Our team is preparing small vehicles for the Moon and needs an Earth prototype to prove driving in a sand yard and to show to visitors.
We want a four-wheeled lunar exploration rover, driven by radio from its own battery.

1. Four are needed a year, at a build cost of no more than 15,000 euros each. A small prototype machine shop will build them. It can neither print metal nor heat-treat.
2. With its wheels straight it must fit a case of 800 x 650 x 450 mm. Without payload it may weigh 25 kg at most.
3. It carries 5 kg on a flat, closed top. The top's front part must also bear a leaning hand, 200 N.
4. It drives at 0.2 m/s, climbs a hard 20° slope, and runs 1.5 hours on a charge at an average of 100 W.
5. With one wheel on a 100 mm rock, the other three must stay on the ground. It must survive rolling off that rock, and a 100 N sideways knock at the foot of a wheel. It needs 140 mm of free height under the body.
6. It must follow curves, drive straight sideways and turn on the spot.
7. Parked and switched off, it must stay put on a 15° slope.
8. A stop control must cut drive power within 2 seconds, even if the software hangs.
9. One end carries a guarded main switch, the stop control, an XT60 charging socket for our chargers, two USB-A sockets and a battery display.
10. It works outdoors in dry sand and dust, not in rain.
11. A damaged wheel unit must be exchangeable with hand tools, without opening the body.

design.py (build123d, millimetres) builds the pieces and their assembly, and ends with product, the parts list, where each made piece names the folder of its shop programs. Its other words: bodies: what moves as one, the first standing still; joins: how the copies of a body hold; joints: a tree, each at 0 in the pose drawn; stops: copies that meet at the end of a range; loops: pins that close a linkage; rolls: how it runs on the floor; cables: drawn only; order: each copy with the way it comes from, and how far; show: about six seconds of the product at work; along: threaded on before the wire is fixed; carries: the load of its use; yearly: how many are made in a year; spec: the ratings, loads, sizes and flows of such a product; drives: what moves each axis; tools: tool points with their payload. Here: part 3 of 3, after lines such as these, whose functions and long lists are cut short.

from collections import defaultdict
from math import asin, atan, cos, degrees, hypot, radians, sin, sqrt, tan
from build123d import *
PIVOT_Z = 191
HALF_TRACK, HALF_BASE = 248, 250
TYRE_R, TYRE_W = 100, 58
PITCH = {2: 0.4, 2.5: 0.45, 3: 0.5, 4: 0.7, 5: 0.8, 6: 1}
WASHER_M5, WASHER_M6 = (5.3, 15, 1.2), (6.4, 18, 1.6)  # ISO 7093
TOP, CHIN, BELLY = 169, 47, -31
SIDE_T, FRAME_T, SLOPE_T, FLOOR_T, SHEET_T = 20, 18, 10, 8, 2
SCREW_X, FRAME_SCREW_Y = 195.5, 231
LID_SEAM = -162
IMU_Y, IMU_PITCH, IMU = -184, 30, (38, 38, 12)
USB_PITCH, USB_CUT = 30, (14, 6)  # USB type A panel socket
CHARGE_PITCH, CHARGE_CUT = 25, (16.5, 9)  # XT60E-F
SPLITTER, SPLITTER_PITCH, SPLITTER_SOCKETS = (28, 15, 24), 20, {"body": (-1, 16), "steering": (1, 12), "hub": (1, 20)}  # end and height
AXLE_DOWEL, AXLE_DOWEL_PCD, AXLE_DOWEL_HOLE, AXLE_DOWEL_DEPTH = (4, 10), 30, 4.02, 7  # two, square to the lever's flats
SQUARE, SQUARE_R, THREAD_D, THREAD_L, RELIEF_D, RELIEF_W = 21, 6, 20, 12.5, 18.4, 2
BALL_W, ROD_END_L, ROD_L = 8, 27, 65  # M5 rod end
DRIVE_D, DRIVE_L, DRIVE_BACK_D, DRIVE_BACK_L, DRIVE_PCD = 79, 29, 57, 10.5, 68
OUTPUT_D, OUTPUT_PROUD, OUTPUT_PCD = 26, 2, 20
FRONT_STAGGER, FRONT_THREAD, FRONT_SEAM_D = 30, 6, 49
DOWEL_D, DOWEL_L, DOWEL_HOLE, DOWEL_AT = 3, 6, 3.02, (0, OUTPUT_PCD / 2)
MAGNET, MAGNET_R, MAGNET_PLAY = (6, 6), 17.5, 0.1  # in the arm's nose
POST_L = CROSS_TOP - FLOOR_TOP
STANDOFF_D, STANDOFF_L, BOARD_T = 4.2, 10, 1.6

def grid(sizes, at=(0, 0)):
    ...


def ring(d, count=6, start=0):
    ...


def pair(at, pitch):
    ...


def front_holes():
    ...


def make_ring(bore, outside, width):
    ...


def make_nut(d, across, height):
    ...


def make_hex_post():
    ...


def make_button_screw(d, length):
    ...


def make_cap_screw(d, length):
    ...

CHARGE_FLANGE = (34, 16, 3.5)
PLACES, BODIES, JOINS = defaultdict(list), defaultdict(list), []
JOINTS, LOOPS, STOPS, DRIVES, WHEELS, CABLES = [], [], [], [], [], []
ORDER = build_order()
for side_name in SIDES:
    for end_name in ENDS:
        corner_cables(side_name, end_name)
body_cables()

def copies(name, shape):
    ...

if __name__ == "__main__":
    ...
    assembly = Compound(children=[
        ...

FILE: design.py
        *copies("Antenna nut", make_nut(10, 14, 3)),  # Antenna nut
        *copies("Thin nut M5", make_nut(5, 8, 2.5)),  # Thin nut M5
        *copies("Washer M5", make_ring(*WASHER_M5)),  # Washer M5
        *copies("Washer M6", make_ring(*WASHER_M6)),  # Washer M6
        *copies("Hex post", make_hex_post()),  # Hex post
        *copies("Standoff M3", make_ring(3, STANDOFF_D, STANDOFF_L)),  # Standoff M3
        *copies("Standoff M2.5", make_ring(2.5, STANDOFF_D, STANDOFF_L)),  # Standoff M2.5
        *copies("Button screw M2.5x5", make_button_screw(2.5, 5)),  # Button screw M2.5x5
        *copies("Button screw M3x6", make_button_screw(3, 6)),  # Button screw M3x6
        *copies("Button screw M3x8", make_button_screw(3, 8)),  # Button screw M3x8
        *copies("Button screw M3x10", make_button_screw(3, 10)),  # Button screw M3x10
        *copies("Button screw M3x12", make_button_screw(3, 12)),  # Button screw M3x12
        *copies("Button screw M4x8", make_button_screw(4, 8)),  # Button screw M4x8
        *copies("Button screw M4x10", make_button_screw(4, 10)),  # Button screw M4x10
        *copies("Button screw M4x12", make_button_screw(4, 12)),  # Button screw M4x12
        *copies("Button screw M4x14", make_button_screw(4, 14)),  # Button screw M4x14
        *copies("Button screw M4x16", make_button_screw(4, 16)),  # Button screw M4x16
        *copies("Button screw M4x20", make_button_screw(4, 20)),  # Button screw M4x20
        *copies("Button screw M4x30", make_button_screw(4, 30)),  # Button screw M4x30
        *copies("Cap screw M2x5", make_cap_screw(2, 5)),  # Cap screw M2x5
        *copies("Cap screw M3x10", make_cap_screw(3, 10)),  # Cap screw M3x10
        *copies("Cap screw M3x12", make_cap_screw(3, 12)),  # Cap screw M3x12
        *copies("Cap screw M3x20", make_cap_screw(3, 20)),  # Cap screw M3x20
        *copies("Cap screw M4x10", make_cap_screw(4, 10)),  # Cap screw M4x10
        *copies("Cap screw M4x12", make_cap_screw(4, 12)),  # Cap screw M4x12
        *copies("Cap screw M4x40", make_cap_screw(4, 40)),  # Cap screw M4x40
        *copies("Cap screw M5x16", make_cap_screw(5, 16)),  # Cap screw M5x16
        *copies("Cap screw M5x40", make_cap_screw(5, 40)),  # Cap screw M5x40
        *copies("Cap screw M6x30", make_cap_screw(6, 30)),  # Cap screw M6x30
    ])

GOLD, GREY, BRIGHT = "#d3cb9c anodised aluminium", "#8d99a3 anodised aluminium", "aluminium"
PLATE, HARD, SHEET, STAINLESS = "aluminium 6061-T6", "aluminium 7075-T6", "aluminium 5052-H32", "stainless steel 303"
ACTUATOR = "AK60-6 actuator 24 V, 6:1 planetary, 3 N m rated, 9 N m peak, with encoder and CAN driver"
MADE = {
    "Floor": (PLATE, GOLD), "Cross member": (PLATE, GOLD), "Side panel": (PLATE, GOLD), "End frame": (PLATE, GOLD), "Slope panel": (PLATE, GOLD),
    "Lid": (PLATE, GOLD), "Lid strip": (PLATE, GOLD), "Lid beam": (PLATE, GOLD), "Switch plate": (SHEET, GREY), "Rear plate": (SHEET, GREY),
    "Rocker": (PLATE, GOLD), "Rocker cover": (PLATE, GOLD), "Rocker hatch": (PLATE, GOLD), "Pivot axle": (STAINLESS, "stainless steel"), "Bearing block": (PLATE, GOLD),
    "Bearing spacer": (STAINLESS, "stainless steel"), "Pivot lever": (HARD, BRIGHT), "Differential bar": (HARD, BRIGHT), "Differential post": (STAINLESS, "stainless steel"),
    "Differential bridge": (PLATE, GOLD), "Bar spacer": (STAINLESS, "stainless steel"),
    "Steering cap": (PLATE, GOLD), "Steering arm": (PLATE, GOLD), "Leg": (PLATE, GOLD), "Hub cover": (PLATE, GOLD),
    "Wheel": ("aluminium A356", BRIGHT),
    "Tyre": ("rubber NR", "#17181b rubber"),
    "Deck": (SHEET, BRIGHT), "Battery tray": (SHEET, BRIGHT), "Battery clamp": (SHEET, BRIGHT), "Power board": ("FR4", "green plastic"), "Controller board": ("FR4", "green plastic"),
    "Home sensor board": ("FR4", "black plastic"), "Sleeve clamp": ("PA12", "black plastic"),
}


def thread(d, z0, z1, at=(0, 0), male=False, pitch=None):
    return {"male": male, "d": d, "pitch": pitch or PITCH[d], "from": [*at, z0], "to": [*at, z1]}


def unit(name, finish, material, grams, threads=()):
    return {"bought": name, "finish": finish, "material": material, "grams": grams, **({"threads": list(threads)} if threads else {})}


def legs_away(angle):
    return {"left front steering": angle, "right front steering": -angle, "left rear steering": -angle, "right rear steering": angle}


PARKED, CRABBING, SPINNING = 45, 90, 135
CURVE_INNER = 35
CURVE_OUTER = round(degrees(atan(HALF_BASE / (HALF_BASE / tan(radians(CURVE_INNER)) + 2 * HALF_TRACK))), 1)

product = {
    "name": "Four-wheeled lunar rover prototype",
    "yearly": 4,
    "pieces": {
        **{name: {"folder": name.lower().replace(" ", "_"), "material": material, "finish": finish} for name, (material, finish) in MADE.items()},
        **{name: {"bought": ("ISO7380 " if name.startswith("Button") else "ISO4762 ") + name.split()[-1], "finish": "stainless steel"} for name in PLACES if " screw " in name},
        "Actuator case": unit(ACTUATOR, "#141416 paint", "aluminium", 265,
                              [thread(3, DRIVE_L, DRIVE_L - 8, p) for p in ring(DRIVE_PCD)] + [thread(3, OUTPUT_PROUD, OUTPUT_PROUD + FRONT_THREAD, p) for p in front_holes()]),
        "Actuator output": unit(ACTUATOR, "steel", "steel", 50, [thread(3, 0, 8, p) for p in ring(OUTPUT_PCD)]),
        "Straight plug": unit("XT30(2+2) power and CAN plug, 15 A", "black plastic", "PA6", 3),
        "Angled plug": unit("XT30(2+2) power and CAN plug, angled, 15 A, with a 240 ohm end resistor", "black plastic", "PA6", 5),
        "Splitter": unit("XT30(2+2) power and CAN splitter, one in, two out, 15 A, with brass inserts", "black plastic", "PA6", 18, [thread(3, 0, 8, p) for p in pair((0, 0), SPLITTER_PITCH)]),
        "Pivot bearing inner": {"bought": "BEARING 6805"}, "Pivot bearing outer": {"bought": "BEARING 6805"},
        "Bar bearing inner": {"bought": "BEARING 6901"}, "Bar bearing outer": {"bought": "BEARING 6901"},
        "Shaft seal": unit("radial shaft seal 28 x 35 x 4 NBR", "black rubber", "rubber NBR", 2),
        "Dowel": {"bought": f"ISO2338 {DOWEL_D}x{DOWEL_L}"}, "Axle dowel": {"bought": f"ISO2338 {AXLE_DOWEL[0]}x{AXLE_DOWEL[1]}"},
        "Magnet": unit(f"neodymium magnet {MAGNET[0]} x {MAGNET[1]}, grade N48, magnetised along its axis", "chrome", "neodymium", 1.3),
        "Stop sleeve": unit("steel spacer sleeve 3.2 x 8 x 5", "blackened steel", "steel", 1.7),
        "Port plug": unit("rubber blanking plug for an 8 mm hole", "black rubber", "rubber EPDM", 0.5),
        "Lead grommet": unit("slit rubber grommet for a 15 mm hole and a 4 mm cable", "black rubber", "rubber EPDM", 1.7),
        "Sensor grommet": unit("slit rubber grommet for a 6 mm hole and a 2 mm cable", "black rubber", "rubber EPDM", 0.2),
        "Cable clip": unit("nylon P-clip cable clamp, 9.5 mm bore, M3", "black plastic", "PA6", 0.8),
        "Leg clip": unit("rubber-lined steel P-clip cable clamp, 9.5 mm bore, M4", "black paint", "steel", 4),
        "Lock nut": unit("GUK M20 x 1 slotted lock nut with nylon insert", "zinc steel", "steel", 27, [thread(THREAD_D, 0, 9.6, pitch=1)]),
        "Buffer spacer": unit("steel spacer sleeve 6.2 x 12 x 16", "zinc steel", "steel", 10.4),
        "Buffer": unit("polyurethane tube 12 x 14 x 16, 95 Shore A", "black rubber", "TPU", 0.8),
        "Rod end": unit("SI5 rod end ball joint M5", "zinc steel", "steel", 14, [{"male": False, "d": 5, "pitch": PITCH[5], "from": [ROD_END_L, 0, 0], "to": [ROD_END_L - 10, 0, 0]}]),
        "Rod end ball": unit("SI5 rod end ball joint M5", "chrome", "steel", 4),
        "Link rod": {"bought": f"ROD M5x{ROD_L}"},

        "Battery": unit("lithium-ion battery pack 6S4P 21.6 V 10 Ah with 40 A protection board (BMS) and thermistor", "#2456a8 plastic", "PVC", 1290),
        "Foam pad": unit("self-adhesive foam pad 90 x 66 x 12, drawn squeezed to 8", "black foam", "foam", 8),
        "Computer": unit("Raspberry Pi 4 single-board computer 5 V 6 W", "green plastic", "FR4", 50),
        "Converter": unit("DC-DC converter 24 V to 5 V 5 A, potted", "aluminium", "aluminium", 45),
        "Receiver": unit("2.4 GHz radio receiver 5 V 0.3 W", "black plastic", "ABS", 12),
        "Inertial sensor": unit("inertial sensor (IMU) 3.3 V 0.1 W, I2C", "black paint", "aluminium", 25, [thread(3, 0, -7, p) for p in grid((IMU_PITCH, IMU_PITCH))]),
        "Antenna": unit("2.4 GHz puck antenna with M10 stud", "black plastic", "ABS", 25, [thread(10, 0, -12, male=True, pitch=0.75)]),
        "Antenna nut": unit("panel nut M10 x 0.75", "nickel", "brass", 2, [thread(10, 0, 3, pitch=0.75)]),
        "Main switch": unit("lit toggle switch 24 V 20 A, M12 bush", "chrome", "brass", 22, [thread(12, 0, 12, male=True, pitch=0.75)]),
        "Guard base": unit("flip guard for toggle switch", "black paint", "steel", 7), "Guard cover": unit("flip guard for toggle switch", "#2a2ad8 plastic", "PC", 4),
        "Stop button": unit("latching stop push button switch 12 mm, 36 V 2 A", "stainless steel", "stainless steel", 9, [thread(12, 0, -14, male=True, pitch=0.75)]),
        "Switch nut": unit("panel nut M12 x 0.75", "nickel", "brass", 1.2, [thread(12, 0, 2.5, pitch=0.75)]),
        "Charge socket": unit("XT60E-F panel socket 30 A", "#e8c93a plastic", "PA6", 7, [thread(2.5, 0, CHARGE_FLANGE[2], p) for p in pair((0, 0), CHARGE_PITCH)]),
        "Socket cap": unit("dust cap for XT60E", "black rubber", "silicone", 3),
        "USB socket": unit("USB-A panel socket with lead", "black plastic", "PVC", 10, [thread(3, 0, -7, p) for p in pair((0, 0), USB_PITCH)]),
        "Battery gauge": unit("LCD battery gauge 8 to 63 V", "black plastic", "ABS", 16), "Gauge display": unit("LCD battery gauge 8 to 63 V", "#3fe8cf plastic", "glass", 2),
        "Thin nut M5": {"bought": "ISO4035 M5"}, "Washer M5": unit("ISO 7093 large washer 5.3 x 15 x 1.2", "stainless steel", "stainless steel", 1.5),
        "Washer M6": unit("ISO 7093 large washer 6.4 x 18 x 1.6", "stainless steel", "stainless steel", 2.8),
        "Hex post": unit(f"aluminium hex spacer M4 x {POST_L}, male and female", "aluminium", "aluminium", 9, [thread(4, 0, -8, male=True), thread(4, POST_L, POST_L - 10)]),
        "Standoff M3": {"bought": f"STANDOFF M3x{STANDOFF_L}"}, "Standoff M2.5": {"bought": f"STANDOFF M2.5x{STANDOFF_L}"},
    },
    "bodies": {"chassis": BODIES["chassis"], **BODIES},
    "joins": JOINS,
    # The controller steers from 30 degrees toward the body to 150 away from it. An actuator's encoder tells its output's angle within each sixth of a turn;
    #   which sixth it is, a Hall switch tells, which the arm's magnet works at the middle of the travel. After a power-up a leg is turned, only on a command by radio and at 3 N m at most, until its switch changes.
    #   A stall only reverses that search, and a leg that finds no switch bars driving.
    "joints": JOINTS,
    "stops": STOPS,
    "loops": LOOPS,
    # The actuators have no brakes. Their drivers hold them, also when the radio link is lost. Before it is switched off the rover is parked by radio:
    #   it stops, and turns all four wheels to point at its middle. It then can't roll any way, and without power its tyres hold it on 22 degrees at least. After any other power cut it can roll.
    # speed is at the rated torque; peak torque is to be had up to the rover's 0.2 m/s, within each driver's limit of 4 A from the rail.
    "drives": DRIVES,
    "rolls": {"along": [0, -1, 0], "wheels": WHEELS},
    "tools": [{"on": "Lid-1", "at": [0, 0, PIVOT_Z + TOP + SHEET_T], "payload_kg": 5}],
    "carries": [{"on": ["Lid-1"], "newtons": 50}],
    # Rails. 21.6 V (25.2 full) from the battery, by an 8 mm lead (2 x 4 mm2, XT60) to the power board. The charge socket joins it through 5 A.
    # Drives, 21.6 V, 32 A at most: through a 40 A fuse, two relays in series (K1, K2) and a 15 A fuse for each corner. Each actuator holds its own driver and encoder, set to draw 4 A at most.
    #   To each splitter run two PTFE wires of 1.5 mm2 (2.1 across) and a twisted CAN pair (1.1 each), loose in a 6 mm braid; their small plugs at the board's end pass the axle's bore.
    #   From it one 4 mm lead (2 x 0.75 mm2 PTFE and the pair) feeds the steering actuator, and one, in the sleeve, the hub actuator.
    # Logic, 21.6 V, from the battery by its own 3 A fuse, through the main switch: battery gauge and converter; and on through the stop button: the run signal.
    #   That signal, by a timer without software, holds a transistor that feeds the relays' coils, the precharge and the converter, until about 1 s after it has gone.
    #   Stop (category 1): when the button or the main switch opens, or the battery is down to 19 V, the controller halts all drives, turns no leg to park, and drops the relays within 0.6 s; if it doesn't, the timer does.
    #   To start, the controller closes K2 and K3, gives an 8.2 ohm power resistor 0.2 s to charge the drives' rail, and then closes K1. A rail that is live too soon shows it a welded contact,
    #   one that stays low a short, and it lets go; a PTC guards the resistor even if it doesn't.
    #   Whatever drops the relays, K1 and K3 open at once and K3 drains the rail through the same resistor. K2 follows 0.2 s later, and puts the brake resistor across the empty rail.
    #   Half a second without commands cuts nothing: the controller sets all speeds to 0, and the drivers hold.
    # 5 V, 5 A from the converter: computer (with both USB sockets), controller board, receiver. 3.3 V, 0.1 A on the controller board: processor, CAN transceiver, inertial sensor, four home sensors.
    # Signals: receiver (antenna lead), inertial sensor and each home sensor (a 2 mm lead of three cores through the axle) to the controller;
    #   controller to the computer (UART) and to the power board (CAN, relays, rail voltage, and the run signal, which is also the battery's voltage).
    #   The CAN bus has slowed edges and ends in 240 ohms at each of its four far ends, the hubs' plugs: 60 ohms in all.
    "cables": CABLES,
    "order": ORDER,
    "show": [
        {"move": {"roll": 320}, "seconds": 1.6},
        {"move": {"left front steering": CURVE_INNER, "right front steering": CURVE_OUTER, "left rear steering": -CURVE_INNER, "right rear steering": -CURVE_OUTER}, "seconds": 0.7},
        {"move": legs_away(CRABBING), "seconds": 1.1},
        {"move": legs_away(SPINNING), "seconds": 0.7},
        {"move": legs_away(0), "seconds": 1.3},
        {"move": {"roll": 0}, "seconds": 1.6},
        {"move": legs_away(PARKED), "seconds": 0.5},
    ],
    "spec": {"grams": 23000, "volts": 21.6, "watts": 100, "run_hours": 1.5, "size": [None, 2 * (HALF_BASE + TYRE_R), None],
             "loads": [{"on": "Lid strip-1", "newtons": 200, "way": [0, 0, -1], "at": [0, -FRAME_SCREW_Y, PIVOT_Z + TOP + SHEET_T]},
                       {"on": "Lid beam-1", "newtons": 200, "way": [0, 0, -1], "at": [0, LID_SEAM, PIVOT_Z + TOP]},
                       {"on": "Tyre-1", "newtons": 200, "way": [0, 0, 1], "at": [HALF_TRACK, -HALF_BASE, 0]},
                       {"on": "Tyre-1", "newtons": 100, "way": [1, 0, 0], "at": [HALF_TRACK, -HALF_BASE, 0]},
                       {"joint": "left front wheel", "newton_metres": 9}, {"joint": "left front steering", "newton_metres": 9}]},
}
